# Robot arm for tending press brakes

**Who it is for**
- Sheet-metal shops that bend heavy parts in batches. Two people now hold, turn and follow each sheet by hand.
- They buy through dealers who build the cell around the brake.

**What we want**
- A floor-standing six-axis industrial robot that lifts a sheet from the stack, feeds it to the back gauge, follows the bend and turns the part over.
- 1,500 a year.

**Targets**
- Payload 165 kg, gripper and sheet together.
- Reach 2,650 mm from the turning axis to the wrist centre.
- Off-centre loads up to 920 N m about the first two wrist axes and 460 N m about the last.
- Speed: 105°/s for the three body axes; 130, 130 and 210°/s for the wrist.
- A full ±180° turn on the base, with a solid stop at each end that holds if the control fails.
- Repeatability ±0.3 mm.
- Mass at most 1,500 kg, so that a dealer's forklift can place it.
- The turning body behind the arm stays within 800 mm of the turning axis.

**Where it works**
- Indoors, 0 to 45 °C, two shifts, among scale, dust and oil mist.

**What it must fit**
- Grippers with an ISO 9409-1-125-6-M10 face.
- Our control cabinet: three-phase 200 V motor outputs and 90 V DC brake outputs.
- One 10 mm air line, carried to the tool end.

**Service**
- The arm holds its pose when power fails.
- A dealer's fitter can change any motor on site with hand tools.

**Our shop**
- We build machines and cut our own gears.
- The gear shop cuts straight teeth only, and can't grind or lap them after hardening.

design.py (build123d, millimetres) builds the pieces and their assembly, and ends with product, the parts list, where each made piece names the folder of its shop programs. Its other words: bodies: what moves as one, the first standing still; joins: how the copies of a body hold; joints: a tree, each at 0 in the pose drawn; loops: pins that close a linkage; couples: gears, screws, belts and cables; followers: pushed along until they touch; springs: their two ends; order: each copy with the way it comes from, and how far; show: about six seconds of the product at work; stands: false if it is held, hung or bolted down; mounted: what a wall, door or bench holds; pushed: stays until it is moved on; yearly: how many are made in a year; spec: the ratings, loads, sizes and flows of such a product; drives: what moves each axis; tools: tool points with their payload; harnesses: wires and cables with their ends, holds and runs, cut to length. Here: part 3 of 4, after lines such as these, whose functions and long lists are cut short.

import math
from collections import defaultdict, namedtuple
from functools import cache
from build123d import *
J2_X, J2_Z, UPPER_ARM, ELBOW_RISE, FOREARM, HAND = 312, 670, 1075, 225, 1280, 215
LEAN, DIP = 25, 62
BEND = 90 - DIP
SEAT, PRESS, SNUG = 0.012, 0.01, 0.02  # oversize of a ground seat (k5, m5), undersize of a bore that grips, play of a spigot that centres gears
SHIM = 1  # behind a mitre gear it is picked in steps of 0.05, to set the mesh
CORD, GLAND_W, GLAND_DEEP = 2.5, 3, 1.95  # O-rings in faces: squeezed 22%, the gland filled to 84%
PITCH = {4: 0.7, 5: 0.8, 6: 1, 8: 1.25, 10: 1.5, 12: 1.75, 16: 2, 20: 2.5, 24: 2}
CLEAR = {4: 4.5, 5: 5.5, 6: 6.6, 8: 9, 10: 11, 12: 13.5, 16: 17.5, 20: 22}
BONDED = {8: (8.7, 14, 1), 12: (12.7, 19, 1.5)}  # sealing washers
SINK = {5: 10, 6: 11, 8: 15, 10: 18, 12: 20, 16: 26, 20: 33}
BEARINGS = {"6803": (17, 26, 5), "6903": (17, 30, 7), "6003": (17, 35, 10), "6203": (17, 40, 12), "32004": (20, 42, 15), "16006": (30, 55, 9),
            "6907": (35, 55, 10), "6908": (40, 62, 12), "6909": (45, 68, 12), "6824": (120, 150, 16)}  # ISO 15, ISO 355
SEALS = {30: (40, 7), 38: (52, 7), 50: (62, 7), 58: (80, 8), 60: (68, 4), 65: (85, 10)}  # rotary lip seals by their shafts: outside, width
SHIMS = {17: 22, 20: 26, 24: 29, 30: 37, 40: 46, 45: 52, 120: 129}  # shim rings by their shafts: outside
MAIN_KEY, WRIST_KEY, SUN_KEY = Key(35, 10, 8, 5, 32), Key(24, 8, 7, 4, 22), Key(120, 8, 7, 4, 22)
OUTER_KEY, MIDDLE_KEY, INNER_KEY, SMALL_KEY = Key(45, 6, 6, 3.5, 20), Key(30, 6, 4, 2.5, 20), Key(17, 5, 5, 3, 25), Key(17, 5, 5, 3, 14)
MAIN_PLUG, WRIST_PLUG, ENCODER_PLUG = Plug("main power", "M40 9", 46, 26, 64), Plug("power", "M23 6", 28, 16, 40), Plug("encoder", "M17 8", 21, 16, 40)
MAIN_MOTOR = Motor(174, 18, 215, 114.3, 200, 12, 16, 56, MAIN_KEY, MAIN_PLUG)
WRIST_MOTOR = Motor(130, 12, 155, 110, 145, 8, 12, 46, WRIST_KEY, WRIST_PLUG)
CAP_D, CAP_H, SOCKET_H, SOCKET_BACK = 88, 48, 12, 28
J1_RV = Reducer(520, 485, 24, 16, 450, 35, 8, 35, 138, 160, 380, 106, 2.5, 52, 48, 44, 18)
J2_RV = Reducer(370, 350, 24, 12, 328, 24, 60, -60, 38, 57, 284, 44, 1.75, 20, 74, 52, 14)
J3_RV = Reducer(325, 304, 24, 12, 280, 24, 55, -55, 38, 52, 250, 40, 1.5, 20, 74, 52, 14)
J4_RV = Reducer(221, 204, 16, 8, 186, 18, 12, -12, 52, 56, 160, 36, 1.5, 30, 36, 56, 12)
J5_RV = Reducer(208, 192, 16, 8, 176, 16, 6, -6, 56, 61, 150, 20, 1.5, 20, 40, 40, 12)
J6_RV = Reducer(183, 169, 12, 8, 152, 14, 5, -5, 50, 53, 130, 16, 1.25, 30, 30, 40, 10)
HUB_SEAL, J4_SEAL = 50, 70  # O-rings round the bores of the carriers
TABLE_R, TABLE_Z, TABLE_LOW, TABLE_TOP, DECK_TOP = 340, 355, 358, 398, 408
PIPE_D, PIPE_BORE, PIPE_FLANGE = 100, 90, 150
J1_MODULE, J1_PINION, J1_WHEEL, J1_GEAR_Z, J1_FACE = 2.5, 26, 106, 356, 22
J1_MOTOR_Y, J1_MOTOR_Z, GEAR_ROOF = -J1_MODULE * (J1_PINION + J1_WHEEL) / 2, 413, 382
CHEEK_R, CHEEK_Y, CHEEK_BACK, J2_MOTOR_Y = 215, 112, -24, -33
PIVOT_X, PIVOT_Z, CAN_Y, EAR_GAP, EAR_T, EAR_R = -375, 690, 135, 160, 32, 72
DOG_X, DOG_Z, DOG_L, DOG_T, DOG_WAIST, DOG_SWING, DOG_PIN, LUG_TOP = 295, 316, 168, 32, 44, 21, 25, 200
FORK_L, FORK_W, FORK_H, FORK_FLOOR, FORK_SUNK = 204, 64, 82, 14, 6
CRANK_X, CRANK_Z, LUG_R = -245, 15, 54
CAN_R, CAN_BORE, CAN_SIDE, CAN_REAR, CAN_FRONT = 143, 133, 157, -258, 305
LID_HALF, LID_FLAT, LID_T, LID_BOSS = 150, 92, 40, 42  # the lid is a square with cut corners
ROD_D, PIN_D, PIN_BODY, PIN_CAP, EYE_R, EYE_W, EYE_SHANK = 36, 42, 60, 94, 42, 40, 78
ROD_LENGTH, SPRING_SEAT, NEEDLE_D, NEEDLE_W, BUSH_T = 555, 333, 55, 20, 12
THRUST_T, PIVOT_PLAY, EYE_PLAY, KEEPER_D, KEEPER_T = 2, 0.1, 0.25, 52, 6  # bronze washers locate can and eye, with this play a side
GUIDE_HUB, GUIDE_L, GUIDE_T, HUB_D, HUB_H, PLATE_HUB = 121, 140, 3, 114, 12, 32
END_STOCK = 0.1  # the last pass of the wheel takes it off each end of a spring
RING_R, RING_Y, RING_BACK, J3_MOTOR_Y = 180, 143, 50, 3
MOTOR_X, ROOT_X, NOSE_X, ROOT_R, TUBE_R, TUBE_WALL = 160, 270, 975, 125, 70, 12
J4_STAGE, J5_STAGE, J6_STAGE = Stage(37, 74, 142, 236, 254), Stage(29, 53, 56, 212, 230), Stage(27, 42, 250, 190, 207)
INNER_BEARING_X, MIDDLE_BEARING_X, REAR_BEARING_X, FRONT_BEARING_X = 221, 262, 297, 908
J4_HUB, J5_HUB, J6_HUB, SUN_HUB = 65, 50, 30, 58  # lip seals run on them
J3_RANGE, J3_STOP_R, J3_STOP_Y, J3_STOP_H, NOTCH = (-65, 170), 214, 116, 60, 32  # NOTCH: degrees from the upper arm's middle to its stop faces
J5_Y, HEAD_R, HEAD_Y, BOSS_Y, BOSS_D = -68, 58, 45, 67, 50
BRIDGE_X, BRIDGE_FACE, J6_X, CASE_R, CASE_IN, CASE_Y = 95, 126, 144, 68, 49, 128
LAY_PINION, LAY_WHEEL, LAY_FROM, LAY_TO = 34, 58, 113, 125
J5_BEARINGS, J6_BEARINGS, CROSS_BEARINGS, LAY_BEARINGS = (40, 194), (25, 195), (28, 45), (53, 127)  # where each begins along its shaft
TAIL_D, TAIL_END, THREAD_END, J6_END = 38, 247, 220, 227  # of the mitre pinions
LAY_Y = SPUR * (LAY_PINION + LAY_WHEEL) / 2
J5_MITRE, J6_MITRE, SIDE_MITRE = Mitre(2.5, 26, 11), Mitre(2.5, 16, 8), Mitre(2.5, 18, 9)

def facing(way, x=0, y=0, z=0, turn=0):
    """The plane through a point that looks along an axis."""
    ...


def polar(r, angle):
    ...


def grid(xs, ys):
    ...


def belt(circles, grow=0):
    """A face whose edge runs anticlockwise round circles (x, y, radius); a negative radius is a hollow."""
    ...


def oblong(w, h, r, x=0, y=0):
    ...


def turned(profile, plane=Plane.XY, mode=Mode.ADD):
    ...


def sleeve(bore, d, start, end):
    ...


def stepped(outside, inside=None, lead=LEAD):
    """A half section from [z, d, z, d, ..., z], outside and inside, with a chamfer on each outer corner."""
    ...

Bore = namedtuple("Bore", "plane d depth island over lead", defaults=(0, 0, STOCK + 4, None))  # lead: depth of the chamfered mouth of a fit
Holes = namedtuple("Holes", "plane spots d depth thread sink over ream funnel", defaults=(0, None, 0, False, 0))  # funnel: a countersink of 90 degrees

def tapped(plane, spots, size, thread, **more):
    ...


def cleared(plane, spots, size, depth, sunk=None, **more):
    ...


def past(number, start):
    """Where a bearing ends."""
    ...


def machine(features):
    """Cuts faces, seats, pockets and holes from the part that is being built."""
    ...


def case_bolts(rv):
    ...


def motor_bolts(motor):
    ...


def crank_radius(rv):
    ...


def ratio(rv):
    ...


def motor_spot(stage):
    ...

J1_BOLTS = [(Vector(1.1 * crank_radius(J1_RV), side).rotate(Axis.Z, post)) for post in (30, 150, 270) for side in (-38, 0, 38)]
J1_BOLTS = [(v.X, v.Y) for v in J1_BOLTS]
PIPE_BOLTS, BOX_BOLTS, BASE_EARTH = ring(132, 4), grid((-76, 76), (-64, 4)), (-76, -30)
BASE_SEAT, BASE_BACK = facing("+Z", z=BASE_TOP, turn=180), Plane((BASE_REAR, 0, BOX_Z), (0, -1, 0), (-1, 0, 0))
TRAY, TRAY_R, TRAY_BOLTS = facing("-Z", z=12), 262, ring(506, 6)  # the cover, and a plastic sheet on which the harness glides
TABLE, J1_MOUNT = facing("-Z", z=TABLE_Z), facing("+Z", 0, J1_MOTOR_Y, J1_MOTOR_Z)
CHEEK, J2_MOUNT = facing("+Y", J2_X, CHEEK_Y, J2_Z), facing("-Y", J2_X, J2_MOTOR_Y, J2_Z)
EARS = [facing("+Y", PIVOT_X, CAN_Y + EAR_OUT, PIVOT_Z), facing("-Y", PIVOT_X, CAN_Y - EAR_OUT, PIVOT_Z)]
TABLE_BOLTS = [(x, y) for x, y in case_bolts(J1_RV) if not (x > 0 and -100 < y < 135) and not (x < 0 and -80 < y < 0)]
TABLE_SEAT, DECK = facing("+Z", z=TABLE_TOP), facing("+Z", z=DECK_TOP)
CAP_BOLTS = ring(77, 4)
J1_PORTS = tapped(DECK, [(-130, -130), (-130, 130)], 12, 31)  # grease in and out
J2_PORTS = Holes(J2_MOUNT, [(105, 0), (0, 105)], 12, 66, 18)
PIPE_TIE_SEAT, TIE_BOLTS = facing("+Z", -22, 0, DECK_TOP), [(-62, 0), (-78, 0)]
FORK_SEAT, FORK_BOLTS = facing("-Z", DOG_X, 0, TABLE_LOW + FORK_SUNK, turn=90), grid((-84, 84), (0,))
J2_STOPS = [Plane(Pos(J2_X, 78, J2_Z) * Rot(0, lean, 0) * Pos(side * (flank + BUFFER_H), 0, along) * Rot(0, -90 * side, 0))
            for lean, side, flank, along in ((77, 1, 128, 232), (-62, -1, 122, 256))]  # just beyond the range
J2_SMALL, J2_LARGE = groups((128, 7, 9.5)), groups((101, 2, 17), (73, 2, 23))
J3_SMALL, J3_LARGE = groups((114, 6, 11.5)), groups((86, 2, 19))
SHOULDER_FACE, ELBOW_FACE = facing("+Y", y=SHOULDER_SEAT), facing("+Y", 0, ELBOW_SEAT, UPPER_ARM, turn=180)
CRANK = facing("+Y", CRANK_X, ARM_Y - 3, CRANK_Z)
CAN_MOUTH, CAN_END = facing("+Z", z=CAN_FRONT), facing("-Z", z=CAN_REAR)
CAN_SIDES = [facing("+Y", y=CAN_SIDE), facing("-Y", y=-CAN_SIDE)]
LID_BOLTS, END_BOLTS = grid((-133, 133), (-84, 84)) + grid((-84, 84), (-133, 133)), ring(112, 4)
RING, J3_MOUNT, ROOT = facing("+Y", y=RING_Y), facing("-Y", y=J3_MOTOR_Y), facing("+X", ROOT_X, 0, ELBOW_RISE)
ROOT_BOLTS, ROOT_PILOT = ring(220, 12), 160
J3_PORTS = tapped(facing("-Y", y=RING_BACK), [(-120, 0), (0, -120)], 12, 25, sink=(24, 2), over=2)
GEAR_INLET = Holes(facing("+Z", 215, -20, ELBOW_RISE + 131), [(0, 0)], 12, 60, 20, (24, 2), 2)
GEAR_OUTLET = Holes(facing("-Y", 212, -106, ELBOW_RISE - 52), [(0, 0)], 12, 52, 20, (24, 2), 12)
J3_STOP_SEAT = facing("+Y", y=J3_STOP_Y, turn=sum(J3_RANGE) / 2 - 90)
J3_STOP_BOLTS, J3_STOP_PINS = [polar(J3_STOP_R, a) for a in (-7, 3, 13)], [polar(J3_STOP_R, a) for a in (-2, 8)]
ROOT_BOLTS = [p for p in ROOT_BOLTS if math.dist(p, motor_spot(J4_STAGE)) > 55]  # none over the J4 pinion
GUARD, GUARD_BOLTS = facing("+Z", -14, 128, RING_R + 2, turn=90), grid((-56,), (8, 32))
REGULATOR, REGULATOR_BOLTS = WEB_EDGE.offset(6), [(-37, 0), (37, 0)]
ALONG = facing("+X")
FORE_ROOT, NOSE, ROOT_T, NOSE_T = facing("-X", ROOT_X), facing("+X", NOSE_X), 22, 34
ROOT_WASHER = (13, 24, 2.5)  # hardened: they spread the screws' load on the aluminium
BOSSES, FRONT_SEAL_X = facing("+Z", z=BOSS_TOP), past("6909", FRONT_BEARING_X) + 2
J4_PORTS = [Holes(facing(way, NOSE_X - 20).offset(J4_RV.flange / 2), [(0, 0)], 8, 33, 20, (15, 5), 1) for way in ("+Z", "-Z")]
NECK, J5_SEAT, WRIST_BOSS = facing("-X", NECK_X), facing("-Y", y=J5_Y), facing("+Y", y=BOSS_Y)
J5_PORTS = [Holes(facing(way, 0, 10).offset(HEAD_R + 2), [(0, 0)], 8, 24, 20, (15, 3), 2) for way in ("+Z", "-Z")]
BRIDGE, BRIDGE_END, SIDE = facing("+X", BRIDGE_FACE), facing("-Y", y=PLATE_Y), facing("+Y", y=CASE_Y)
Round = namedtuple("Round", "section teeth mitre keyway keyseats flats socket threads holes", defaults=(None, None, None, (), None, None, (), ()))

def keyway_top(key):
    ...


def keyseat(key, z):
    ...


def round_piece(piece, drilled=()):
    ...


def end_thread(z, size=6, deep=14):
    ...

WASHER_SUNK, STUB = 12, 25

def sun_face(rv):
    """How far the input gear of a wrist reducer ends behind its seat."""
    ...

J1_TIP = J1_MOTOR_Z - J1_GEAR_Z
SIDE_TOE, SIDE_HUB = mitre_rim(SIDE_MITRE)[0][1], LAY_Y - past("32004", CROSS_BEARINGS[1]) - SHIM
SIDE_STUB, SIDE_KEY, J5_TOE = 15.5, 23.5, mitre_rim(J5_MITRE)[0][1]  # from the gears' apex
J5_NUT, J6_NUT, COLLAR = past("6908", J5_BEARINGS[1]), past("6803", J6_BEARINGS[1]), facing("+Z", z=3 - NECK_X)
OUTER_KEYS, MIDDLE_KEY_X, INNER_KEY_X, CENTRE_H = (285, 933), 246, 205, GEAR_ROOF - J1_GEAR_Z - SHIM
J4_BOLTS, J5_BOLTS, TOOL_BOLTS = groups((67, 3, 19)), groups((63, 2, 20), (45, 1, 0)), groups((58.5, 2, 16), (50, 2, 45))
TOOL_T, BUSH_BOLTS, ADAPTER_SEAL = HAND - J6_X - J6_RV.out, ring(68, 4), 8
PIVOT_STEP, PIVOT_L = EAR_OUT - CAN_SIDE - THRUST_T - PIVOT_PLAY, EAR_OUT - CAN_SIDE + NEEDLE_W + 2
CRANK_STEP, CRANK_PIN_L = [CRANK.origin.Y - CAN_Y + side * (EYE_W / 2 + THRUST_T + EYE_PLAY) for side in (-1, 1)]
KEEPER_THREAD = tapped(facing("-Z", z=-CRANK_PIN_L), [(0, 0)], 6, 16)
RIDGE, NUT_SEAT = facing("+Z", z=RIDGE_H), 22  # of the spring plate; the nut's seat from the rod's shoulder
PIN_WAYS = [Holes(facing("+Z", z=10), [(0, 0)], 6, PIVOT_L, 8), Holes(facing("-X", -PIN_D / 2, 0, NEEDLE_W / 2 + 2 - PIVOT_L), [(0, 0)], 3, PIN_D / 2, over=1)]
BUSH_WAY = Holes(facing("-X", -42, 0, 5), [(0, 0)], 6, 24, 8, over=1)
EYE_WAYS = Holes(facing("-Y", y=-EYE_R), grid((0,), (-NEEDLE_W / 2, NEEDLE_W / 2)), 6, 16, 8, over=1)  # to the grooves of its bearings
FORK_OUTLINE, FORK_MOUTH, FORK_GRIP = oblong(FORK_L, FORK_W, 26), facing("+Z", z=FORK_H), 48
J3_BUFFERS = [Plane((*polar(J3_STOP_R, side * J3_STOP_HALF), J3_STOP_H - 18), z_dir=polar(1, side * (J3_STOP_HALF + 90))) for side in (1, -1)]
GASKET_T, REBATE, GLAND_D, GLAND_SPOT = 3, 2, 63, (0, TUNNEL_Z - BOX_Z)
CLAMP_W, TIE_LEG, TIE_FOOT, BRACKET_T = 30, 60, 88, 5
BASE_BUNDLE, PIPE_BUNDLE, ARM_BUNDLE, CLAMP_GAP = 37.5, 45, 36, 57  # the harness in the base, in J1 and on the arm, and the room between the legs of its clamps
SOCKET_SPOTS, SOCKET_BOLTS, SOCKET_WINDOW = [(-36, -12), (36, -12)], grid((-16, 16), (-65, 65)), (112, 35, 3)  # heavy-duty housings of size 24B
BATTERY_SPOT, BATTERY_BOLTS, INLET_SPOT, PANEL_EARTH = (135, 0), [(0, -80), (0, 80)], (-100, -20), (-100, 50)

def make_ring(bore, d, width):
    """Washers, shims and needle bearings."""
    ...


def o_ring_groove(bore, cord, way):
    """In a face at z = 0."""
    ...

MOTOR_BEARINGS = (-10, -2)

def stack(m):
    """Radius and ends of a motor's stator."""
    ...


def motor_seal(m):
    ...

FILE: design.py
@cache
def make_motor_case(m):
    with BuildPart() as part:
        r, start, end = stack(m)
        extrude(oblong(m.side, m.side, 14), -m.plate)
        for near, far, across in ((m.plate, m.length - 56, m.side - 4), (m.length - 56, m.length, m.side)):
            with BuildSketch(Plane.XY.offset(-near)) as body:
                RegularPolygon(across / 2, 8, major_radius=False, rotation=22.5)
                Rectangle(m.pcd - SINK[m.screw] - 2, m.pcd - SINK[m.screw] - 2, rotation=45, mode=Mode.INTERSECT)
                fillet(body.vertices(), 8)
            extrude(amount=near - far)
        chamfer(part.faces().sort_by(Axis.Z)[0].edges(), 3)
        turned(stepped([-1, m.spigot - SNUG, 5]))
        turned(sleeve(0, m.plug.d - 4, -4, SOCKET_H), facing("+X", m.side / 2, 0, SOCKET_BACK - m.length))
        journal = m.key.shaft / 2 + 2.55
        seats = [p for z in MOTOR_BEARINGS for p in sleeve(2 * journal, 2 * journal + 16, z - 0.05, z + 6.05)]
        turned([(0, -m.length), (10.05, -m.length), (10.05, 14 - m.length), (r, 14 - m.length), (r, end + 4), (journal, end + 4),
                *seats, (journal, 5), (0, 5)], mode=Mode.SUBTRACT)
        o_ring_groove(motor_seal(m), 2.5, -1)
        machine([cleared(Plane.XY, motor_bolts(m), m.screw, m.plate)])
    return part.part


def make_stator(m):
    with BuildPart() as part:
        r, start, end = stack(m)
        turned([(0.55 * r, start + 12), (0.62 * r, start, 4), (r - 4, start, 4), (r, start + 12), (r, end - 12), (r - 4, end, 4), (0.62 * r, end, 4), (0.55 * r, end - 12)])
    return part.part


def make_rotor(m):
    with BuildPart() as part:
        r, start, end = stack(m)
        turned(stepped([-m.length - 18, 20, start + 12, 1.1 * r - 2, end - 12, m.key.shaft + 14, end + 3.9, m.key.shaft + 5, m.collar, m.key.shaft - 0.02, m.shaft]))
        machine([keyseat(m.key, (m.collar + m.shaft) / 2), end_thread(m.shaft, 8, 20)])
    return part.part


def make_motor_bearing(m):
    return make_ring(m.key.shaft + 5.06, m.key.shaft + 21, 6)


def make_brake(m):
    with BuildPart() as part:
        r = stack(m)[0]
        turned(stepped([14 - m.length, 2 * r, 40 - m.length, 1.5 * r, 46 - m.length, 1.8 * r, 54 - m.length], [14 - m.length, 20.4, 54 - m.length]))
    return part.part


def make_encoder():
    """z = 0 on the motor's back."""
    with BuildPart() as part:
        turned([(0, -33), (36, -33), (36, -31), (15, -31), (15, -24), (33, -24), (33, 0), (10.2, 0), (10.2, -20), (0, -20)])
    return part.part


def make_encoder_cap():
    with BuildPart() as part:
        r = CAP_D / 2
        turned([(0, -CAP_H), (r - 3, -CAP_H, 8), (r, 0), (r - 3, 0), (r - 6, 3 - CAP_H, 5), (0, 3 - CAP_H)])
        turned(sleeve(0, ENCODER_PLUG.d - 4, -3.5, SOCKET_H), facing("+X", r, 0, -CAP_H / 2))
    return part.part


# ---------------------------------------------------------------- cycloidal reducers
CRANKS, POSTS = (90, 210, 330), (30, 150, 270)


def layers(rv):
    """Where the discs begin, the width of one, and where they end."""
    width = round(0.2 * (rv.out - rv.back))
    return rv.back + width, width - 1, rv.back + 3 * width + 1


def cycloid(rv):
    """Radius of the pin circle and of a pin, the throw, radius of a crank and of its cams."""
    circle = rv.carrier / 2 + 1
    return circle, round(1.3 * circle / rv.pins, 1), round(0.6 * circle / rv.pins, 1), round(0.05 * rv.carrier), round(0.075 * rv.carrier)


def race(rv):
    return rv.carrier / 2 + round(0.28 * (rv.body - rv.carrier))


def race_seats(rv):
    start, width, end = layers(rv)
    return start - round(0.7 * width), end


def posts(rv, grow=0):
    return [Rot(0, 0, a) * belt([(1.1 * crank_radius(rv), side * 0.1 * rv.carrier, 0.047 * rv.carrier + grow) for side in (1, -1)]) for a in POSTS]


@cache
def make_reducer_case(rv):
    with BuildPart() as part:
        (start, width, end), (circle, pin, *_) = layers(rv), cycloid(rv)
        lip = end + round(0.7 * width)
        turned(stepped([-rv.spigot, rv.body - SNUG, 0, rv.flange, rv.thick, rv.body, rv.end],
                       [-rv.spigot, 2 * race(rv), start, 2 * circle + 2 * pin - 1, end, 2 * race(rv), lip, rv.carrier + 0.4, rv.end], 1))
        with BuildSketch(Plane.XY.offset(start + 1)):
            with PolarLocations(circle, rv.pins):
                Circle(pin)
        extrude(amount=end - start - 2)
        o_ring_groove(rv.body + 1, 1.5, 1)
        machine([Holes(Plane.XY.offset(rv.thick), case_bolts(rv), rv.screw if rv is J1_RV else CLEAR[rv.screw], rv.thick)])
    return part.part


def make_main_bearing(rv):
    return make_ring(rv.carrier + 0.06, 2 * race(rv), round(0.7 * layers(rv)[1]))


def make_carrier(rv, holes):
    with BuildPart() as part:
        (start, width, end), crank = layers(rv), cycloid(rv)[3]
        for a, b in ((rv.back, start), (end, rv.out)):
            turned([(rv.bore / 2, a), *stepped([a, rv.carrier - SNUG, b])[:-2], (rv.bore / 2, b)])
        extrude([Pos(0, 0, start) * post for post in posts(rv)], end - start, dir=(0, 0, 1))
        with BuildSketch(Plane.XY.offset(rv.back)):
            with PolarLocations(crank_radius(rv), 3, CRANKS[0]):
                Circle(crank + 0.05)
        extrude(amount=end + 8.1 - rv.back, mode=Mode.SUBTRACT)
        machine(holes)
    return part.part


def make_crank(rv):
    """With its spur gear at the pitch circle."""
    with BuildPart() as part:
        (start, width, end), (_, _, throw, crank, cam) = layers(rv), cycloid(rv)
        turned(stepped([rv.back - 1 - rv.gear, rv.module * rv.planet - 0.4, rv.back - 1, 2 * crank, end + 8]))
        for side, z in ((1, start + 1), (-1, start + 2 + width)):
            turned(sleeve(0, 2 * cam, z, z + width), facing("+Z", side * throw))
    return part.part


def make_disc(rv):
    """One lobe fewer than the pins; about its middle, as it stands when thrown to +x."""
    circle, pin, throw, _, cam = cycloid(rv)

    def point(t):
        path = Vector(*polar(circle, t)) - Vector(*polar(throw, rv.pins * t))
        normal = Vector(*polar(circle, t)) - Vector(*polar(throw * rv.pins, rv.pins * t))
        return path - normal.normalized() * (pin + 0.15)
    lobe = 360 / (rv.pins - 1)
    rim = Wire([Edge.make_spline([point(lobe * (k + i / 12)) for i in range(13)]) for k in range(rv.pins - 1)])
    with BuildPart() as part:
        with BuildSketch():
            add(Face(rim))
            Circle(rv.bore / 2 + throw + 1, mode=Mode.SUBTRACT)
            add(posts(rv, throw + 0.5), mode=Mode.SUBTRACT)
            with PolarLocations(crank_radius(rv), 3, CRANKS[0]):
                Circle(cam + 0.05, mode=Mode.SUBTRACT)
        extrude(amount=layers(rv)[1] / 2, both=True)
    return part.part


def sun_d(rv):
    return rv.module * rv.sun - 0.4


INPUT_TIP = CHEEK_Y + J2_RV.back - 1 - J2_MOTOR_Y


def make_input_gear(rv):
    """z from the motor's flange."""
    m = MAIN_MOTOR
    with BuildPart() as part:
        turned(stepped([m.collar, 52, m.shaft + 9, sun_d(rv), INPUT_TIP], [m.collar, 35, m.shaft + 1, 9, INPUT_TIP]))
        with Locations((0, 0, m.collar)):
            Box(keyway_top(m.key), m.key.w, m.shaft - m.collar, align=(Align.MIN, Align.CENTER, Align.MIN), mode=Mode.SUBTRACT)
    return part.part


def make_j1_sun():
    """z from the centre gear's underside."""
    step = TABLE_Z - J1_RV.back + SHIM - J1_GEAR_Z
    low = step - SHIM - BEARINGS["6824"][2]
    return round_piece(Round(stepped([low, 120 - PRESS, step, sun_d(J1_RV), 0, 120 + SEAT, 42], [low, 104, 42]), keyseats=[(SUN_KEY, 13)]))


def make_j4_sun():
    """z from the elbow."""
    start, end = past("6909", FRONT_BEARING_X) + SHIM, NOSE_X + J4_RV.back - 1
    with BuildPart() as part:
        turned(stepped([start, SUN_HUB, 949, sun_d(J4_RV), end], [start, 45 - PRESS, 946, 34, end]))
        with Locations((0, 0, start)):
            Box(keyway_top(OUTER_KEY), OUTER_KEY.w, 24, align=(Align.MIN, Align.CENTER, Align.MIN), mode=Mode.SUBTRACT)
    return part.part


def stub_thread(rv):
    return tapped(facing("-Z", z=-sun_face(rv) - STUB), [(0, 0)], 8, 18)


def make_input_shaft(rv):
    """It runs in the carrier of a wrist reducer."""
    end, (start, _, stop), d = -sun_face(rv) - STUB, layers(rv), rv.bore - 0.1
    return round_piece(Round(stepped([end, WRIST_KEY.shaft + SEAT, -sun_face(rv), sun_d(rv), rv.back - 0.1, d, start + 0.1, d + 1.8, stop - 0.1, d, rv.out - 8], lead=0.1),
                             keyseats=[(WRIST_KEY, end + STUB / 2)], holes=[stub_thread(rv)]))


# ---------------------------------------------------------------- plugs, battery and air
def make_plug(plug, angled):
    """z = 0 on its socket's mouth; an angled one leads its cable toward +x."""
    d, rise, run = plug.d, plug.rise, plug.run
    with BuildPart() as part:
        turned(sleeve(d - 4, d, -8, 0))
        if angled:
            turned(stepped([0, d, 5, d - 3, rise + d / 2 - 2], lead=1))
            turned(stepped([0, d - 7, run - 10, d - 8, run], lead=1), facing("+X", z=rise))
        else:
            turned(stepped([0, d, 14, d - 4, run - 10, d - 8, run], lead=1))
    return part.part


def make_band_clamp():
    """Drawn tight round the harness, on the z axis, and the leg of a tie bracket"""
    leg = -PIPE_BUNDLE / 2 - 1 - BRACKET_T / 2
    with BuildPart() as part:
        with BuildSketch():
            add(belt([(0, 0, PIPE_BUNDLE / 2 + 3), (leg, 13, 6), (leg, -13, 6)]))
            add(oblong(10, 22, 3, PIPE_BUNDLE / 2 + 6))
            Circle(PIPE_BUNDLE / 2, mode=Mode.SUBTRACT)
            with Locations((leg, 0)):
                Rectangle(BRACKET_T, CLAMP_W, mode=Mode.SUBTRACT)
        extrude(amount=10, both=True)
    return part.part


def make_cable_gland():
    """z = 0 on the wall; drawn tight round the harness"""
    with BuildPart() as part:
        turned(stepped([-18, GLAND_D, 36]))
        for z, height in ((0, 6), (14, 16)):
            with BuildSketch(Plane.XY.offset(z)):
                RegularPolygon(34, 6, major_radius=False)
                Circle(37, mode=Mode.INTERSECT)
            extrude(amount=height)
        turned(sleeve(0, BASE_BUNDLE, 0, 36), mode=Mode.SUBTRACT)
        turned(sleeve(0, 56, -18, 10), mode=Mode.SUBTRACT)
    return part.part


def make_base_socket():
    with BuildPart() as part:
        extrude(oblong(43, 140, 5), 4)
        extrude(oblong(42, 120, 5), 28)
        extrude(oblong(34, 111, 3), -18)
        extrude(Pos(0, 0, 14) * oblong(34, 111, 3), 14, mode=Mode.SUBTRACT)
        machine([cleared(facing("+Z", z=4), SOCKET_BOLTS, 4, 4)])
    return part.part


CASE_H, CELL_D, CELL_L, CELL_SPOTS = 37, 34, 61.5, grid((-17.5, 17.5), (-62.5, 1))


def make_cell():
    with BuildPart() as part:
        turned(stepped([0, CELL_D - 0.2, CELL_L - 1.5, 9, CELL_L]))
    return part.part


def make_battery_case():
    with BuildPart() as part:
        extrude(oblong(30, 172, 6), 3)
        extrude(oblong(80, 140, 6), CASE_H)
        turned(sleeve(0, 13, -4, 0))  # takes its solder tags through the panel
        extrude([Pos(0, 0, 3) * oblong(CELL_D, CELL_L, 1, x, y + CELL_L / 2) for x, y in CELL_SPOTS], 36, dir=(0, 0, 1), mode=Mode.SUBTRACT)
        machine([cleared(facing("+Z", z=3), BATTERY_BOLTS, 4, 3), LID_THREADS])
    return part.part


LID_THREADS = tapped(facing("+Z", z=CASE_H), [(0, -66), (0, 66)], 4, 11)


def make_battery_lid():
    with BuildPart() as part:
        extrude(oblong(80, 140, 6), 3)
        machine([cleared(facing("+Z", z=3), LID_THREADS.spots, 4, 3)])
    return part.part


def make_air_inlet():
    with BuildPart() as part:
        turned(stepped([-18, 14, -10, 16, 2, 22, 8, 15, 20], [-18, 6, 20]))
    return part.part


def make_air_regulator():
    """Its ports look along x."""
    with BuildPart() as part:
        extrude(oblong(88, 30, 4), 3)
        extrude(oblong(50, 50, 6), 50)
        turned(stepped([0, 34, 30], lead=2), facing("+Z", z=50))
        turned(stepped([0, 38, 10], lead=2), facing("+Y", 0, 25, 28))
        turned(stepped([-30, 15, 30]), facing("+X", z=36))
        turned(sleeve(0, 6, -30, 30), facing("+X", z=36), Mode.SUBTRACT)
        machine([cleared(facing("+Z", z=3), REGULATOR_BOLTS, 6, 3)])
    return part.part


def air_inlet(length, height, aside):
    return facing("-Y", -12 - length / 2, -0.4 * height - 10, HOSE_RISE) if aside else facing("-X", -length - 22, 0, HOSE_RISE)


def make_air_block(length, height, aside):
    """On one screw, with its outlet toward +x."""
    with BuildPart() as part:
        extrude(oblong(length + 24, 30, 4, x=-length / 2), 5)
        extrude(oblong(length, 0.8 * height, 4, x=-12 - length / 2), height)
        for port in (air_inlet(length, height, aside), facing("+X", -9, 0, HOSE_RISE)):
            turned(stepped([-11, 15, 0]), port)
            turned(sleeve(0, 6, -(port.origin - Vector(-12 - length / 2, 0, HOSE_RISE)).length - 4, 0), port, Mode.SUBTRACT)
        machine([cleared(facing("+Z", z=5), [(0, 0)], 8, 5)])
    return part.part


HOSE_RISE, CLIP_SIDE = 24, 18


def make_hose_clip():
    with BuildPart() as part:
        extrude(oblong(20, 40, 3, y=9), 5)
        extrude(oblong(20, 20, 3, y=CLIP_SIDE + 1), HOSE_RISE + 10)
        turned(sleeve(0, 10.2, -11, 11), facing("+X", 0, CLIP_SIDE, HOSE_RISE), Mode.SUBTRACT)
        machine([cleared(facing("+Z", z=5), [(0, 0)], 8, 5)])
    return part.part


# ================================================================ places and order of assembly
# Screws in castings, shafts and reducers are class 12.9. They, and the rod in its eye, take a thread locker, which also seals the
# holes that run through a grease bath; the J1 carrier and the front plate lie on liquid gasket. Neither these nor the grease are listed
FLOOR = Rot(0, 0, 180)  # the robot faces -x
ARM = FLOOR * Pos(J2_X, 0, J2_Z) * Rot(0, LEAN, 0)
ELBOW = ARM * Pos(0, 0, UPPER_ARM) * Rot(0, DIP - LEAN, 0)
FORE = ELBOW * Pos(0, 0, ELBOW_RISE)
SHAFTS = FORE * ALONG.location
WRIST = FORE * Pos(FOREARM, 0, 0)
TILT = WRIST * Rot(0, BEND, 0)
PULL = (Pos(J2_X, 0, J2_Z) * Rot(0, LEAN, 0) * Pos(CRANK_X, 0, CRANK_Z)).position - Vector(PIVOT_X, 0, PIVOT_Z)
CAN = FLOOR * Pos(PIVOT_X, CAN_Y, PIVOT_Z) * Rot(0, math.degrees(math.atan2(PULL.X, PULL.Z)), 0)
ROD = CAN * Pos(0, 0, PULL.length - EYE_SHANK)
SPRINGS, SPRING_FITTED = ROD * Pos(0, 0, -ROD_LENGTH - PLATE_HUB), SPRING_SEAT - (PULL.length - EYE_SHANK - ROD_LENGTH - PLATE_HUB)
OVER = Rot(180, 0, 0)
YELLOW, BLACK, GREY, DARK = "#e6c21e paint", "#1c1d20 paint", "#565c63 paint", "blackened steel"

PLACES, PIECES, BODIES, JOINS, JOINTS, COUPLES = defaultdict(list), {}, defaultdict(list), [], [], []


def up(z):
    return Pos(0, 0, z)


def point(at, *offset):
    return [round(v, 4) for v in (at * Pos(*offset or (0, 0, 0))).position]


def way(at, *direction):
    return [round(v, 7) for v in ((at * Pos(*direction or (0, 0, 1))).position - at.position).normalized()]


def place(piece, body, *spots, **entry):
    """Notes copies of a piece, and gives their names."""
    if entry:
        PIECES[piece] = entry
    names = [f"{piece}-{len(PLACES[piece]) + k + 1}" for k in range(len(spots))]
    PLACES[piece] += spots
    BODIES[body] += names
    return names


def put(names, at=None, travel=0):
    """A step of the order: the copies come along the z of a place, from above if travel is positive."""
    names = [names] if isinstance(names, str) else names
    return {"put": names, "from": way(at, 0, 0, travel), "travel": abs(travel)} if travel else {"put": names}


def fit(piece, body, at, travel=0, press=None, **entry):
    names = place(piece, body, at, **entry)
    if press:
        JOINS.append([names[0], press, "press"])
    return put(names, at, travel)


def group(name, steps, at, travel):
    return [{"group": name, "steps": steps}, put("@" + name, at, travel)]


def screws(size, length, body, at, spots=((0, 0),)):
    names = place(f"Screw M{size}x{length}", body, *[at * Pos(x, y) for x, y in spots], bought=f"ISO4762 M{size}x{length}", finish=DARK)
    return put(names, at, length + 5)


def screws_from_aside(size, length, body, at, spots):
    """Round a neck: each is brought in from the side, then along its hole."""
    names = screws(size, length, body, at, spots)["put"]
    return [{"put": [name], "path": [[(length + 3) * v for v in way(at)], [120 * v for v in way(at, x, y, 0)]]} for name, (x, y) in zip(names, spots)]


def key_in(key, body, at):
    size = f"{key.w}x{key.h}x{key.length}"
    names = place(f"Key {size} shaft {key.shaft}", body, at, bought=f"parallel key DIN 6885 A {size}", material="alloy steel 42CrMo4")
    return put(names, at * Rot(0, 90, 0), 12)


def key_along(key, body, x, travel):
    """Into a shaft of the forearm, where it lies inside a bore."""
    return {"put": key_in(key, body, SHAFTS * up(x))["put"], "path": [[(key.sunk + 1) * v for v in way(SHAFTS, 1, 0, 0)], [travel * v for v in way(SHAFTS)]]}


def end_screw(size, d, length, body, at):
    return [fit(f"End washer {d}", body, at, 30, bought=f"shaft end washer {CLEAR[size]} x {d} x 3", material="steel C45", finish=DARK), screws(size, length, body, at * up(3))]


def bearing(number, at, shaft, shaft_body, seat, seat_body, travel):
    """Sealed unless it lies in a grease bath. shaft: None where a nut clamps the inner ring; seat: None where the outer ring floats."""
    bore, d, width = BEARINGS[number]
    kind = "taper roller bearing {} X" if number == "32004" else "ball bearing {}-2RS {}" if number in ("6803", "6203", "16006", "6908", "6909") else "open ball bearing {} {}"
    play = "C4" if number in ("6003", "6203", "16006") else "C3"  # these three turn in gears, and have both rings tight
    name = f"{kind.format(number, play)} {bore}x{d}x{width}"
    names = [place(f"Bearing {number} {half}", body, at, bought=name, material="bearing steel 100Cr6")[0] for half, body in (("inner", shaft_body), ("outer", seat_body))]
    if number == "6803":
        names += place("Bearing 6803 cage", "J6 shaft by J5", at, bought=name, material="bearing steel 100Cr6")
    JOINS.extend([[names[0], shaft, "press"]] * bool(shaft) + [[names[1], seat, "press"]] * bool(seat))
    return put(names, at, travel)


def lip_seal(shaft, body, at, seat, travel):
    return fit(f"Lip seal {shaft}", body, at, travel, press=seat, bought="rotary lip seal {} x {} x {}".format(shaft, *SEALS[shaft]), material="rubber NBR", finish="black rubber")


def shim(shaft, body, at, travel):
    return fit(f"Shim {shaft}", body, at, travel, bought=f"shim ring {shaft} x {SHIMS[shaft]} x {SHIM}", material="spring steel")


def dowel(d, length, body, at, seat, travel):
    return fit(f"Dowel {d}x{length}", body, at, travel, press=seat, bought=f"hardened dowel pin ISO 8734 A, {d} m6 x {length}", material="bearing steel 100Cr6")


def nipples(body, frame, holes):
    at = frame * holes.plane.location
    return put(place("Grease nipple", body, *[at * Pos(x, y) for x, y in holes.spots], bought="grease nipple DIN 71412 A M6", finish="zinc steel", threads=[male(6, 1, 0, -5.5)]), at, 12)


def o_ring(bore, cord, body, at, travel):
    return fit(f"O ring {bore}", body, at, travel, bought=f"ORING {bore}x{cord}", material="rubber NBR", finish="black rubber")


def face_seal(bore, body, at, travel=20):
    """An O-ring in the gland of a face that looks along z."""
    return o_ring(bore, CORD, body, at * up(-GLAND_DEEP / 2), travel)


def clinch_nuts(size, sheet, at, spots):
    names = place(f"Clinch nut M{size}", "base", *[at * Pos(x, y) for x, y in spots], bought=f"CLINCH M{size}")
    JOINS.extend([name, sheet, "press"] for name in names)
    return put(names, at, 10)


def lock_nuts(size, body, at, spots):
    return put(place(f"Nut M{size}", body, *[at * Pos(x, y) for x, y in spots], bought=f"ISO7040 M{size}"), at, 18)


def hinge(name, on, moves, at, **more):
    JOINTS.append({"name": name, "type": "hinge", "on": on, "moves": moves, "at": point(at), "axis": way(at), **more})


def couple(follows, drive, rate, between, **more):
    COUPLES.append({"follows": follows, "drive": drive, "ratio": rate, "between": between, **more})


def female(holes):
    return [{"male": False, "d": h.d, "pitch": PITCH[h.d], "from": point(h.plane.location, x, y, 0), "to": point(h.plane.location, x, y, -h.thread)}
            for h in holes if isinstance(h, Holes) and h.thread for x, y in h.spots]


def male(size, pitch, start, end):
    return {"male": True, "d": size, "pitch": pitch, "from": [0, 0, start], "to": [0, 0, end]}


def mesh(bearing_angle, wheel, pinion):
    """How far a pinion is turned, to mesh with a wheel that has a tooth on +x."""
    return bearing_angle + 180 + (180 + bearing_angle * wheel) / pinion


# The wrist is a differential: to hold J5 and J6 still, their motors turn with the axes before them. Each such share of a shaft's
# turn is a hinge of its own, in series with the shaft's, and is shown on one of that shaft's bearings
SHARES = {"J5": {"J4": "J4"}, "J6": {"J4": "J4", "J5": "J6 shaft by J5"}}
MOTORS = {}

def motor(axis, m, body, at, turn, on_shaft):
    """A servo motor with its key, what sits on its shaft, its O-ring and its screws."""
    size, rotor = "Main" if m is MAIN_MOTOR else "Wrist", axis + " rotor"
    name = f"AC servo motor 200 V, {'5.5 kW, 30' if m is MAIN_MOTOR else '2.7 kW, 12'} N m at stall, 4000 rpm at most, with 90 V spring brake{' of 50 N m' if m is MAIN_MOTOR else ''}"
    grams = (8200, 11400, 6200, 2800) if m is MAIN_MOTOR else (3900, 4500, 2400, 1800)
    names = [*place(f"{size} motor case", body, at, bought=name, finish=BLACK, grams=grams[0]),
             *place(f"{size} motor stator", body, at, bought=name, finish="copper", grams=grams[1]),
             *place(f"{size} motor rotor", rotor, at * Rot(0, 0, turn), bought=name, finish="steel", grams=grams[2], threads=female([end_thread(m.shaft, 8, 20)])),
             *place(f"{size} motor brake", body, at, bought=name, finish="zinc steel", grams=grams[3]),
             *place(f"{size} motor encoder", body, at * up(-m.length), bought=name, finish="green plastic", grams=300),
             *place(f"{size} motor cap", body, at * up(-m.length), bought=name, finish="#c8202c plastic", grams=100)]
    chain = [body, *(f"{rotor} by {other}" for other in SHARES.get(axis, ())), rotor]
    for z, owner in zip(MOTOR_BEARINGS, [*chain[1:-1], body, body]):
        names += place(f"{size} motor bearing", owner, at * up(z), bought=name, finish="steel", material="bearing steel 100Cr6")
    for on, moves in zip(chain, chain[1:]):
        hinge(moves, on, moves, at)
    MOTORS[axis] = (m, at, names)
    shaft = at * Rot(0, 0, turn)
    steps = [put(names), key_in(m.key, rotor, shaft * up((m.collar + m.shaft) / 2)), *on_shaft(rotor, shaft), o_ring(motor_seal(m), 2.5, body, at * up(-0.98), 130)]
    return [*group(axis + " motor", steps, at, -130), screws(m.screw, 35 if m is MAIN_MOTOR else 25, body, at * up(-m.plate) * OVER, motor_bolts(m))]


def on_face(rv, *patterns):
    return [tapped(Plane.XY.offset(rv.out), spots, size, thread) for spots, size, thread in patterns]


CARRIER_HOLES = {"J1": [cleared(Plane.XY.offset(J1_RV.out), J1_BOLTS, 20, J1_RV.out - J1_RV.back),
                        Bore(facing("-Z", z=J1_RV.back), *BEARINGS["6824"][1:]), Bore(facing("-Z", z=J1_RV.back), 138, 18)],
                 "J2": on_face(J2_RV, (J2_SMALL, 12, 22), (J2_LARGE, 16, 27)), "J3": on_face(J3_RV, (J3_SMALL, 12, 22), (J3_LARGE, 16, 27)),
                 "J4": on_face(J4_RV, (J4_BOLTS, 10, 18)), "J5": on_face(J5_RV, (J5_BOLTS, 10, 14)), "J6": on_face(J6_RV, (TOOL_BOLTS, 8, 15))}
RATINGS = {J1_RV: ("J1", "hollow, RV-500C size, 4900", 150), J2_RV: ("J2", "RV-450E size, 4410", 70), J3_RV: ("J3", "RV-500N size, 4900", 57),
           J4_RV: ("J4", "hollow, RV-125N size, 1225", 13), J5_RV: ("J5", "RV-100N size, 1000", 13), J6_RV: ("Wrist", "RV-60N size, 600", 8.9)}  # rated N m, kg


def unit(rv, share):
    """A part of a reducer, with its share of the catalogue mass."""
    return dict(bought=f"cycloidal reducer {ratio(rv):.1f}:1, {RATINGS[rv][1]} N m", grams=round(1000 * share * RATINGS[rv][2]))


SUNS = {"J1": ("J1 sun", "J1 sun gear-1"), "J2": ("J2 rotor", "J2 input gear-1"), "J3": ("J3 rotor", "J3 input gear-1"),
        "J4": ("J4 shaft", "J4 sun gear-1"), "J5": ("J5 input", "J5 reducer input-1"), "J6": ("J6 input", "Wrist reducer input-1")}


def reducer(axis, rv, case_body, carrier_body, at, turn):
    """All parts of a reducer but its input gear. turn: the carrier against the case."""
    size, carrier = RATINGS[rv][0] + " reducer", at * Rot(0, 0, turn)
    (start, width, end), throw, phase = layers(rv), cycloid(rv)[2], -rv.pins * turn
    case = place(f"{size} case", case_body, at, finish=DARK, **unit(rv, 0.24), **({"threads": female([J1_CASE_THREADS])} if rv is J1_RV else {}))
    races = place(f"{size} main bearing", case_body, *[at * up(z) for z in race_seats(rv)], finish="steel", **unit(rv, 0.016))
    holder = place(f"{axis} reducer carrier", carrier_body, carrier, finish=DARK, threads=female(CARRIER_HOLES[axis]), **unit(rv, 0.43))
    if rv is J1_RV:  # a hollow reducer comes with the bearing for the foot of its centre gear
        holder += place("J1 reducer centre bearing", carrier_body, at * up(rv.back), finish="steel", **unit(rv, 0.004))
    cranks, discs = [], []
    for k, angle in enumerate(CRANKS):
        body, crank = f"{axis} crank {k + 1}", carrier * Pos(*polar(crank_radius(rv), angle)) * Rot(0, 0, phase)
        cranks += place(f"{size} crank", body, crank, finish="steel", **unit(rv, 0.022))
        hinge(body, carrier_body, body, crank * up(start))
        couple(body, SUNS[axis][0], (1 if axis == "J1" else -1) * rv.pins / ratio(rv), [cranks[k], SUNS[axis][1]], unit=True)
    couple(SUNS[axis][0], axis, (-1 if axis == "J1" else 1) * ratio(rv), [SUNS[axis][1], cranks[0]], unit=True)
    for k, side in enumerate((1, -1)):
        body, thrown = f"{axis} disc {k + 1}", Pos(*polar(side * throw, phase), start + 1 + width / 2 + k * (width + 1))
        discs += place(f"{size} disc", body, carrier * thrown * Rot(0, 180 * k, 0), finish="steel", **unit(rv, 0.105))
        # A disc rides on all three cranks and turns on them as far as the axis takes it
        hinge(body, f"{axis} crank 1", body, carrier * thrown * Pos(*polar(crank_radius(rv), CRANKS[0])), range=[-360 * rv.pins, 360 * rv.pins])
        couple(body, f"{axis} crank 1", -1, [discs[k], cranks[0]], unit=True)
    return [put(case + races + holder + cranks + discs), o_ring(rv.body + 1, 1.5, case_body, at * up(0.59), -rv.spigot - 40)]


def wrist_reducer(axis, rv, case_body, carrier_body, at, turn, gear, gear_at, spin):
    """With the gear that drives it, which is pressed on while the input shaft stands on a mandrel in the carrier's bore."""
    body, shaft = axis + " input", at * Rot(0, 0, spin)
    steps = reducer(axis, rv, case_body, carrier_body, at, turn)
    steps[0]["put"] += place(f"{RATINGS[rv][0]} reducer input", body, shaft, finish="steel", **unit(rv, 0.015), threads=female([stub_thread(rv)]))
    hinge(body, case_body, body, at)
    JOINS.append([f"{gear}-1", SUNS[axis][1], "press"])
    return [*steps, shim(24, body, shaft * up(-sun_face(rv) - SHIM), -35), key_in(WRIST_KEY, body, shaft * up(-sun_face(rv) - STUB / 2)), put(place(gear, body, gear_at), at, -35)]


def input_gear(axis, rv):
    def steps(body, shaft):
        return [fit(f"{axis} input gear", body, shaft, 60, finish="steel", **unit(rv, 0.01)), screws(8, 45, body, shaft * up(INPUT_TIP))]
    return steps


def pinion(name, seat, washer, length):
    return lambda body, shaft: [fit(name, body, shaft, 60), *end_screw(8, washer, length, body, shaft * up(seat))]


def plugs(body, frame, holes):
    """Sealing bolts in the grease ports."""
    at, size = frame * holes.plane.location * up(-holes.sink[1] if holes.sink else 0), BONDED[holes.d]
    washers = place(f"Sealing washer {holes.d}", body, *[at * Pos(x, y) for x, y in holes.spots], bought="bonded sealing washer {} x {} x {}".format(*size), finish="zinc steel")
    return [put(washers, at, 15), screws(holes.d, holes.d + 4, body, at * up(size[2]), holes.spots)]


def buffer(body, at):
    return fit("Stop buffer", body, at, 25, bought="rubber buffer 36 x 15 on a steel plate with M10 stud", finish="black rubber", grams=50, threads=[male(10, 1.5, 0, -15)])


def tie_bracket(body, at, travel):
    """With its band clamp, which is drawn tight once the harness lies in it."""
    bracket = fit("Tie bracket", body, at)
    band = fit("Band clamp", body, at * Pos(*TIE_HOLD), 40, bought="rubber-lined band clamp 50 to 56 x 20", material="rubber NBR", finish="black rubber", grams=60)
    JOINS.append([band["put"][0], bracket["put"][0], "clamp"])
    return group(body + " tie", [bracket, band], at, travel)


# ---------------------------------------------------------------- J1
J1_AT, CENTRE, PIPE_TIE = FLOOR * TABLE.location, FLOOR * up(J1_GEAR_Z), FLOOR * PIPE_TIE_SEAT.location * up(BRACKET_T) * OVER
J1_CASE_THREADS = Holes(Plane.XY.offset(J1_RV.thick), case_bolts(J1_RV), 16, J1_RV.thick + 1, J1_RV.thick)
DOG, FORK = FLOOR * facing("+X", DOG_X, 0, DOG_Z).location, FLOOR * FORK_SEAT.location
TIE_HOLD = (PIPE_BUNDLE / 2 + 1, 0, TIE_LEG - 14)
hinge("J1", "base", "turret", FLOOR * up(TABLE_Z - J1_RV.end), range=[-180, 180])
hinge("stop dog", "turret", "stop dog", DOG, range=[-DOG_SWING, DOG_SWING])
hinge("J1 sun", "turret", "J1 sun", CENTRE)
couple("J1 rotor", "J1 sun", J1_WHEEL / J1_PINION, ["J1 pinion-1", "Centre gear-1"])
ORDER = [
    *group("base", [fit("Base", "base", FLOOR), fit("Glide sheet", "base", FLOOR * TRAY.location, 20), fit("Base cover", "base", FLOOR * TRAY.location * up(2), 20),
                    screws(6, 16, "base", FLOOR * TRAY.location * up(4), TRAY_BOLTS)], FLOOR, 0),
    face_seal(PIPE_D, "base", FLOOR * BASE_SEAT.location * up(-12), 30),
    fit("Cable pipe", "base", FLOOR * BASE_SEAT.location, 40),
    screws(6, 16, "base", FLOOR * BASE_SEAT.location * up(-7), PIPE_BOLTS),
    *group("J1 reducer", reducer("J1", J1_RV, "turret", "base", J1_AT, 0), FLOOR, 260),
    screws(20, 160, "base", FLOOR * BASE_SEAT.location * up(J1_RV.out - J1_RV.back), J1_BOLTS),
    *group("centre gear", [  # it stands on the carrier's bearing, 78 below its own, which the turret shuts in with 0.2 of float
        fit("J1 sun gear", "J1 sun", CENTRE, finish="steel", **unit(J1_RV, 0.017)),
        key_in(SUN_KEY, "J1 sun", CENTRE * up(13)),
        fit("Centre gear", "J1 sun", CENTRE, 60, press="J1 sun gear-1"),
        shim(120, "J1 sun", FLOOR * up(GEAR_ROOF - SHIM), 30),
        bearing("6824", FLOOR * up(GEAR_ROOF), "J1 sun gear-1", "J1 sun", None, "turret", 30),
        shim(120, "J1 sun", FLOOR * up(TABLE_Z - J1_RV.back), -30)], FLOOR, 120),
    *group("turret", [
        fit("Turret", "turret", FLOOR),
        fit("Pipe seal", "turret", FLOOR * up(GEAR_ROOF + 18), -70, press="Turret-1", bought="rotary lip seal 100 x 120 x 7", material="rubber NBR", finish="black rubber", grams=40)], FLOOR, 120),
    screws(16, 70, "turret", FLOOR * TABLE_SEAT.location * up(-3), TABLE_BOLTS),
    *motor("J1", MAIN_MOTOR, "turret", FLOOR * J1_MOUNT.location * OVER, -mesh(-90, J1_WHEEL, J1_PINION), pinion("J1 pinion", J1_TIP, 44, 20)),
    *plugs("turret", FLOOR, J1_PORTS), *plugs("turret", FLOOR, J2_PORTS),
    *group("J1 stop", [
        fit("Stop fork", "turret", FORK),
        put(place("Stop dog", "stop dog", DOG), FORK, 80),
        fit("Stop pin", "turret", DOG * up(-FORK_W / 2), -75)], FORK, 20),
    {**screws(16, 70, "turret", FORK * up(FORK_GRIP), FORK_BOLTS), "travel": 110},
    *tie_bracket("turret", PIPE_TIE, -400),
    screws(6, 16, "turret", PIPE_TIE * OVER, TIE_BOLTS),
    *[buffer("turret", FLOOR * stop.location) for stop in J2_STOPS],
]

# ---------------------------------------------------------------- J2 and the balancer
J2_AT, J3_AT, J3_STOP = FLOOR * CHEEK.location, ELBOW * RING.location, ELBOW * J3_STOP_SEAT.location
hinge("J2", "turret", "upper arm", J2_AT, range=[-60 - LEAN, 75 - LEAN])  # the buffers stand 2 degrees beyond
hinge("balancer swing", "turret", "balancer", CAN * Rot(-90, 0, 0), range=[-12, 35])
JOINTS.append({"name": "balancer stroke", "type": "slide", "on": "balancer", "moves": "balancer rod", "at": point(CAN, 0, 0, CAN_FRONT), "axis": way(CAN), "range": [-40, 220]})
LID, EYE = CAN * up(CAN_FRONT), CAN * Plane((0, 0, PULL.length), (0, 0, 1), (0, 1, 0)).location
NEEDLES = dict(bought="sealed needle roller bearing RNA 4907-2RS 42x55x20", material="bearing steel 100Cr6", grams=110)
KEEPER = ARM * CRANK.location * KEEPER_THREAD.plane.location


def balancer_pin(piece, body, at, step, travel):
    """It goes in with its thrust washer on its journal."""
    pin = fit(piece, body, at)
    return [*group(pin["put"][0].lower(), [pin, fit("Thrust washer", body, at * up(-step - THRUST_T), -50)], at, travel), screws(6, 16, body, at * up(3.5), CAP_BOLTS)]


ORDER += [
    *group("J2 reducer", reducer("J2", J2_RV, "turret", "upper arm", J2_AT, LEAN), J2_AT, 110),
    screws(12, 45, "turret", J2_AT * up(J2_RV.thick), case_bolts(J2_RV)),
    *group("balancer", [  # closed in a press, and pinned on with the arm upright; the order shows the springs at their fitted length
        fit("Balancer lid", "balancer", LID),
        fit("Rod bush", "balancer", LID * up(LID_BOSS), 110),
        screws(6, 16, "balancer", LID * up(LID_BOSS + BUSH_T - 6.5), BUSH_BOLTS),
        nipples("balancer", LID * up(LID_BOSS), BUSH_WAY),
        fit("Balancer rod", "balancer rod", ROD, -200),
        fit("Rod wiper", "balancer", LID * up(LID_BOSS + BUSH_T - 4), 110, press="Rod bush-1", bought="metal-cased rod wiper 36 x 44 x 4", material="rubber NBR", finish="black rubber"),
        put(place("Rod eye", "balancer rod", EYE), CAN, 40),
        *[fit("Eye bearing", "balancer rod", EYE * side, 40, press="Rod eye-1", **NEEDLES) for side in (Pos(), OVER)],
        nipples("balancer rod", EYE, EYE_WAYS),
        fit("Spring guide", "balancer", CAN * up(SPRING_SEAT) * OVER, 560),
        fit("Core spring", "balancer", SPRINGS * up(GUIDE_T - END_STOCK), -560),
        fit("Inner spring", "balancer", SPRINGS * up(-END_STOCK), -560),
        fit("Outer spring", "balancer", SPRINGS * up(-END_STOCK), -560),
        fit("Spring guide", "balancer rod", SPRINGS, -170),
        fit("Spring plate", "balancer rod", SPRINGS, -70),
        fit("Rod nut", "balancer rod", ROD * up(-ROD_LENGTH - NUT_SEAT) * OVER, 35, bought="all-metal lock nut DIN 980 M24x2", material="bolt steel 23MnB4", finish=DARK,
            threads=[{**male(24, 2, 0, 21.5), "male": False}]),
        fit("Balancer can", "balancer", CAN, -560),
        screws(12, 45, "balancer", LID * up(LID_T - 13), LID_BOLTS),
        fit("Rear cap", "balancer", CAN * CAN_END.location, 20),
        screws(6, 12, "balancer", CAN * CAN_END.location * up(3), END_BOLTS),
        *[fit("Pivot bearing", "balancer", CAN * side.location * up(-NEEDLE_W), 30, press="Balancer can-1", **NEEDLES) for side in CAN_SIDES]], FLOOR, 350),
    *[step for side in EARS for step in (*balancer_pin("Pivot pin", "turret", FLOOR * side.location, PIVOT_STEP, 80), nipples("turret", FLOOR * side.location, PIN_WAYS[0]))],
    *group("upper arm", [fit("Upper arm", "upper arm", ARM), face_seal(HUB_SEAL, "upper arm", J2_AT * up(J2_RV.out) * OVER),
                         face_seal(HUB_SEAL, "upper arm", J3_AT * up(J3_RV.out) * OVER)], J2_AT, 30),
    screws(12, 45, "upper arm", ARM * SHOULDER_FACE.location, J2_SMALL),
    screws(16, 50, "upper arm", ARM * SHOULDER_FACE.location, J2_LARGE),
    *balancer_pin("Crank pin", "upper arm", ARM * CRANK.location, CRANK_STEP, 145),
    fit("Thrust washer", "upper arm", KEEPER * up(-THRUST_T), 15),
    fit("Keeper", "upper arm", KEEPER, 15, bought="countersunk shaft end washer GN 184, 52 x 6", material="steel C45", finish=DARK),
    fit("Keeper screw", "upper arm", KEEPER * up(KEEPER_T), 25, bought="ISO10642 M6x20", finish=DARK),
    *motor("J2", MAIN_MOTOR, "turret", FLOOR * facing("+Y", J2_X, J2_MOTOR_Y, J2_Z, turn=90).location, 0, input_gear("J2", J2_RV)),
]

# ---------------------------------------------------------------- J3
hinge("J3", "upper arm", "forearm", J3_AT * OVER, range=[angle + DIP - LEAN for angle in J3_RANGE])  # with J2, -140 to +230 from level
ORDER += [
    *group("elbow", [
        fit("Elbow housing", "forearm", ELBOW),
        *group("J3 reducer", reducer("J3", J3_RV, "forearm", "upper arm", J3_AT, 180 + LEAN - DIP), J3_AT, 100),
        screws(12, 45, "forearm", J3_AT * up(J3_RV.thick), case_bolts(J3_RV)),
        *plugs("forearm", ELBOW, J3_PORTS), *plugs("forearm", ELBOW, GEAR_INLET), *plugs("forearm", ELBOW, GEAR_OUTLET),
        *[fit("Dowel 10x40", "forearm", J3_STOP * Pos(x, y, -20), 30, press="Elbow housing-1", bought="ISO2338 10x40") for x, y in J3_STOP_PINS],
        *group("J3 stop", [fit("J3 stop", "forearm", J3_STOP), *[buffer("forearm", J3_STOP * seat.location) for seat in J3_BUFFERS]], J3_STOP, 100),
        screws(16, 50, "forearm", J3_STOP * up(J3_STOP_H - 31), J3_STOP_BOLTS),
        fit("Cable guard", "forearm", ELBOW * GUARD.location, 30),
        screws(6, 16, "forearm", ELBOW * GUARD.location * up(BRACKET_T), GUARD_BOLTS)], J3_AT, -120),
    screws(12, 45, "upper arm", ARM * ELBOW_FACE.location, J3_SMALL),
    screws(16, 50, "upper arm", ARM * ELBOW_FACE.location, J3_LARGE),
    *motor("J3", MAIN_MOTOR, "forearm", ELBOW * facing("+Y", y=J3_MOTOR_Y, turn=-90).location, 0, input_gear("J3", J3_RV)),
]

# ---------------------------------------------------------------- forearm, its three shafts and J4
J4_AT, ROOT_SEAT = FORE * NOSE.location, SHAFTS * up(ROOT_X + ROOT_T)
hinge("J4", "forearm", "wrist", J4_AT, range=[-360, 360])
hinge("J4 shaft", "forearm", "J4 shaft", SHAFTS * up(REAR_BEARING_X))
hinge("J5 shaft", "wrist", "J5 shaft", SHAFTS * up(FOREARM - 75))
hinge("J6 shaft by J5", "wrist", "J6 shaft by J5", SHAFTS * up(FOREARM - J6_NUT + 2))
hinge("J6 shaft", "J6 shaft by J5", "J6 shaft", SHAFTS * up(FOREARM - J6_NUT + 2))
ORDER += [
    face_seal(ROOT_PILOT, "forearm", ELBOW * ROOT.location),
    *group("forearm", [
        fit("Forearm", "forearm", FORE),
        *group("outer shaft", [
            fit("Outer shaft", "J4 shaft", SHAFTS),
            bearing("6909", SHAFTS * up(REAR_BEARING_X), "Outer shaft-1", "J4 shaft", "Forearm-1", "forearm", -50),
            shim(45, "J4 shaft", SHAFTS * up(REAR_BEARING_X - SHIM), -40),
            key_in(OUTER_KEY, "J4 shaft", SHAFTS * up(OUTER_KEYS[0]))], SHAFTS, -720),
        lip_seal(J4_HUB, "forearm", SHAFTS * up(ROOT_X - 6), "Forearm-1", -30),
        fit("J4 wheel", "J4 shaft", SHAFTS, -50, press="Outer shaft-1"),
        bearing("6909", SHAFTS * up(FRONT_BEARING_X), "Outer shaft-1", "J4 shaft", "Forearm-1", "forearm", 80),
        shim(45, "J4 shaft", SHAFTS * up(past("6909", FRONT_BEARING_X)), 70),
        key_along(OUTER_KEY, "J4 shaft", OUTER_KEYS[1], 70),
        lip_seal(SUN_HUB, "forearm", SHAFTS * up(FRONT_SEAL_X), "Forearm-1", 70),
        fit("J4 sun gear", "J4 shaft", SHAFTS, 70, press="Outer shaft-1", finish="steel", **unit(J4_RV, 0.025)),
        bearing("16006", SHAFTS * up(MIDDLE_BEARING_X), "Middle shaft-1", "J5 shaft", "J4 wheel-1", "J4 shaft", -50),
        fit("Middle shaft", "J5 shaft", SHAFTS, 780),
        shim(30, "J5 shaft", SHAFTS * up(MIDDLE_BEARING_X - SHIM), -40),
        key_along(MIDDLE_KEY, "J5 shaft", MIDDLE_KEY_X, -40),
        lip_seal(J5_HUB, "J4 shaft", SHAFTS * up(J4_STAGE.start), "J4 wheel-1", -30),
        fit("J5 wheel", "J5 shaft", SHAFTS, -40, press="Middle shaft-1"),
        bearing("6203", SHAFTS * up(INNER_BEARING_X), "Inner shaft-1", "J6 shaft", "J5 wheel-1", "J5 shaft", -40),
        fit("Inner shaft", "J6 shaft", SHAFTS, 900),
        shim(17, "J6 shaft", SHAFTS * up(INNER_BEARING_X - SHIM), -40),
        key_along(INNER_KEY, "J6 shaft", INNER_KEY_X, -40),
        lip_seal(J6_HUB, "J5 shaft", SHAFTS * up(J5_STAGE.start), "J5 wheel-1", -40),
        fit("J6 wheel", "J6 shaft", SHAFTS, -40, press="Inner shaft-1"),
        *plugs("forearm", FORE, J4_PORTS[0]), *plugs("forearm", FORE, J4_PORTS[1])], SHAFTS, 100),
    *[put(place("Root washer", "forearm", ROOT_SEAT * Pos(x, y), bought="ISO7089 M12", finish=DARK), ROOT_SEAT * Plane((0, 0, 0), z_dir=(x, y, 0)).location, 40) for x, y in ROOT_BOLTS],
    *screws_from_aside(12, 45, "forearm", ROOT_SEAT * up(ROOT_WASHER[2]), ROOT_BOLTS),
]
WRIST_MOTORS = []  # they go on after the wrist: its hexagons are found by turning the wheels through the motors' bores
for axis, stage, socket, length in (("J4", J4_STAGE, 180, 55), ("J5", J5_STAGE, 90, 30), ("J6", J6_STAGE, 180, 20)):
    seat = stage.end - MOTOR_X - (0 if stage is J6_STAGE else WASHER_SUNK)
    WRIST_MOTORS += motor(axis, WRIST_MOTOR, "forearm", SHAFTS * Pos(*motor_spot(stage), MOTOR_X) * Rot(0, 0, socket),
                          mesh(stage.angle, stage.wheel, stage.pinion) - socket, pinion(f"{axis} pinion", seat, 30, length))
    couple(f"{axis} rotor", f"{axis} shaft", -stage.wheel / stage.pinion, [f"{axis} pinion-1", f"{axis} wheel-1"])
    for other, through in SHARES.get(axis, {}).items():
        couple(f"{axis} rotor by {other}", through, -stage.wheel / stage.pinion, [f"{axis} pinion-1", f"{axis} wheel-1"])

# ---------------------------------------------------------------- wrist, J5 and J6
J5_AT, J6_AT = WRIST * J5_SEAT.location, TILT * facing("+X", J6_X).location
BACK = WRIST * facing("-X").location  # z from the wrist centre toward the elbow
CROSS = WRIST * facing("+Y", turn=180 / J6_MITRE.teeth).location
CROSS_TOP, J5_GEAR = CROSS * up(LAY_Y) * OVER, J5_AT * up(J5_Y) * Rot(0, 0, 180 / J5_MITRE.teeth)
LAY_TURN = 180 / J6_MITRE.teeth - BEND + 180 / SIDE_MITRE.teeth
LAY_AT = TILT * facing("+X", 0, LAY_Y, turn=LAY_TURN).location
WHEEL_TURN = (180 - LAY_TURN * LAY_PINION) / LAY_WHEEL
TOOL, PLATE = J6_AT * up(J6_RV.out), TILT * BRIDGE_END.location
hinge("J5", "wrist", "hand", J5_AT, range=[-125 + BEND, 125 + BEND])
hinge("J6", "hand", "flange", J6_AT, range=[-360, 360])
hinge("cross shaft", "hand", "cross shaft", CROSS * up(CROSS_BEARINGS[1]))
hinge("lay shaft", "hand", "lay shaft", LAY_AT * up(57))
couple("J5 shaft", "J5 input", 1, ["J5 mitre pinion-1", "J5 mitre gear-1"])
couple("lay shaft", "J6 input", -LAY_WHEEL / LAY_PINION, ["Lay shaft-1", "Lay wheel-1"])
couple("cross shaft", "lay shaft", 1, ["Side mitre gear-1", "Side mitre gear-2"])
couple("J6 shaft", "cross shaft", 1, ["J6 mitre pinion-1", "Cross shaft-1"])
couple("J6 shaft by J5", "J5", -1, ["J6 mitre pinion-1", "Cross shaft-1"])
ORDER += [
    *group("J4 reducer", reducer("J4", J4_RV, "forearm", "wrist", J4_AT, 0), J4_AT, 240),
    screws(8, 40, "forearm", J4_AT * up(J4_RV.thick), case_bolts(J4_RV)),
    *group("adapter", [fit("Wrist adapter", "wrist", J4_AT * up(J4_RV.out)), face_seal(J4_SEAL, "wrist", J4_AT * up(J4_RV.out) * OVER),
                       lip_seal(TAIL_D, "wrist", J4_AT * up(J4_RV.out + ADAPTER_SEAL), "Wrist adapter-1", 30)], J4_AT, 160),
    screws(10, 25, "wrist", J4_AT * up(J4_RV.out + 9.5), J4_BOLTS),
    *group("wrist", [
        fit("Wrist body", "wrist", WRIST),
        *plugs("wrist", WRIST, J5_PORTS[0]), *plugs("wrist", WRIST, J5_PORTS[1]),
        *group("cross shaft", [  # its bearings stand back to back; the two shims between their cones set them
            fit("Cross shaft", "cross shaft", CROSS),
            shim(20, "cross shaft", CROSS * up(CROSS_BEARINGS[0] - SHIM), 60),
            bearing("32004", CROSS * up(CROSS_BEARINGS[0]), "Cross shaft-1", "cross shaft", "Wrist body-1", "wrist", 60),
            *[shim(20, "cross shaft", CROSS * up(CROSS_BEARINGS[1] - k * SHIM), 45) for k in (2, 1)]], CROSS, -160),
        bearing("32004", CROSS * up(CROSS_BEARINGS[1]), "Cross shaft-1", "cross shaft", "Wrist body-1", "wrist", 45),
        shim(20, "cross shaft", CROSS_TOP * up(SIDE_HUB), -30),
        {"put": key_in(SMALL_KEY, "cross shaft", CROSS_TOP * up(SIDE_KEY))["put"], "path": [[4 * v for v in way(CROSS, 1, 0, 0)], [30 * v for v in way(CROSS)]]},
        fit("Side mitre gear", "cross shaft", CROSS_TOP, -30, press="Cross shaft-1"),
        *end_screw(6, 22, 16, "cross shaft", CROSS_TOP * up(SIDE_TOE) * OVER),
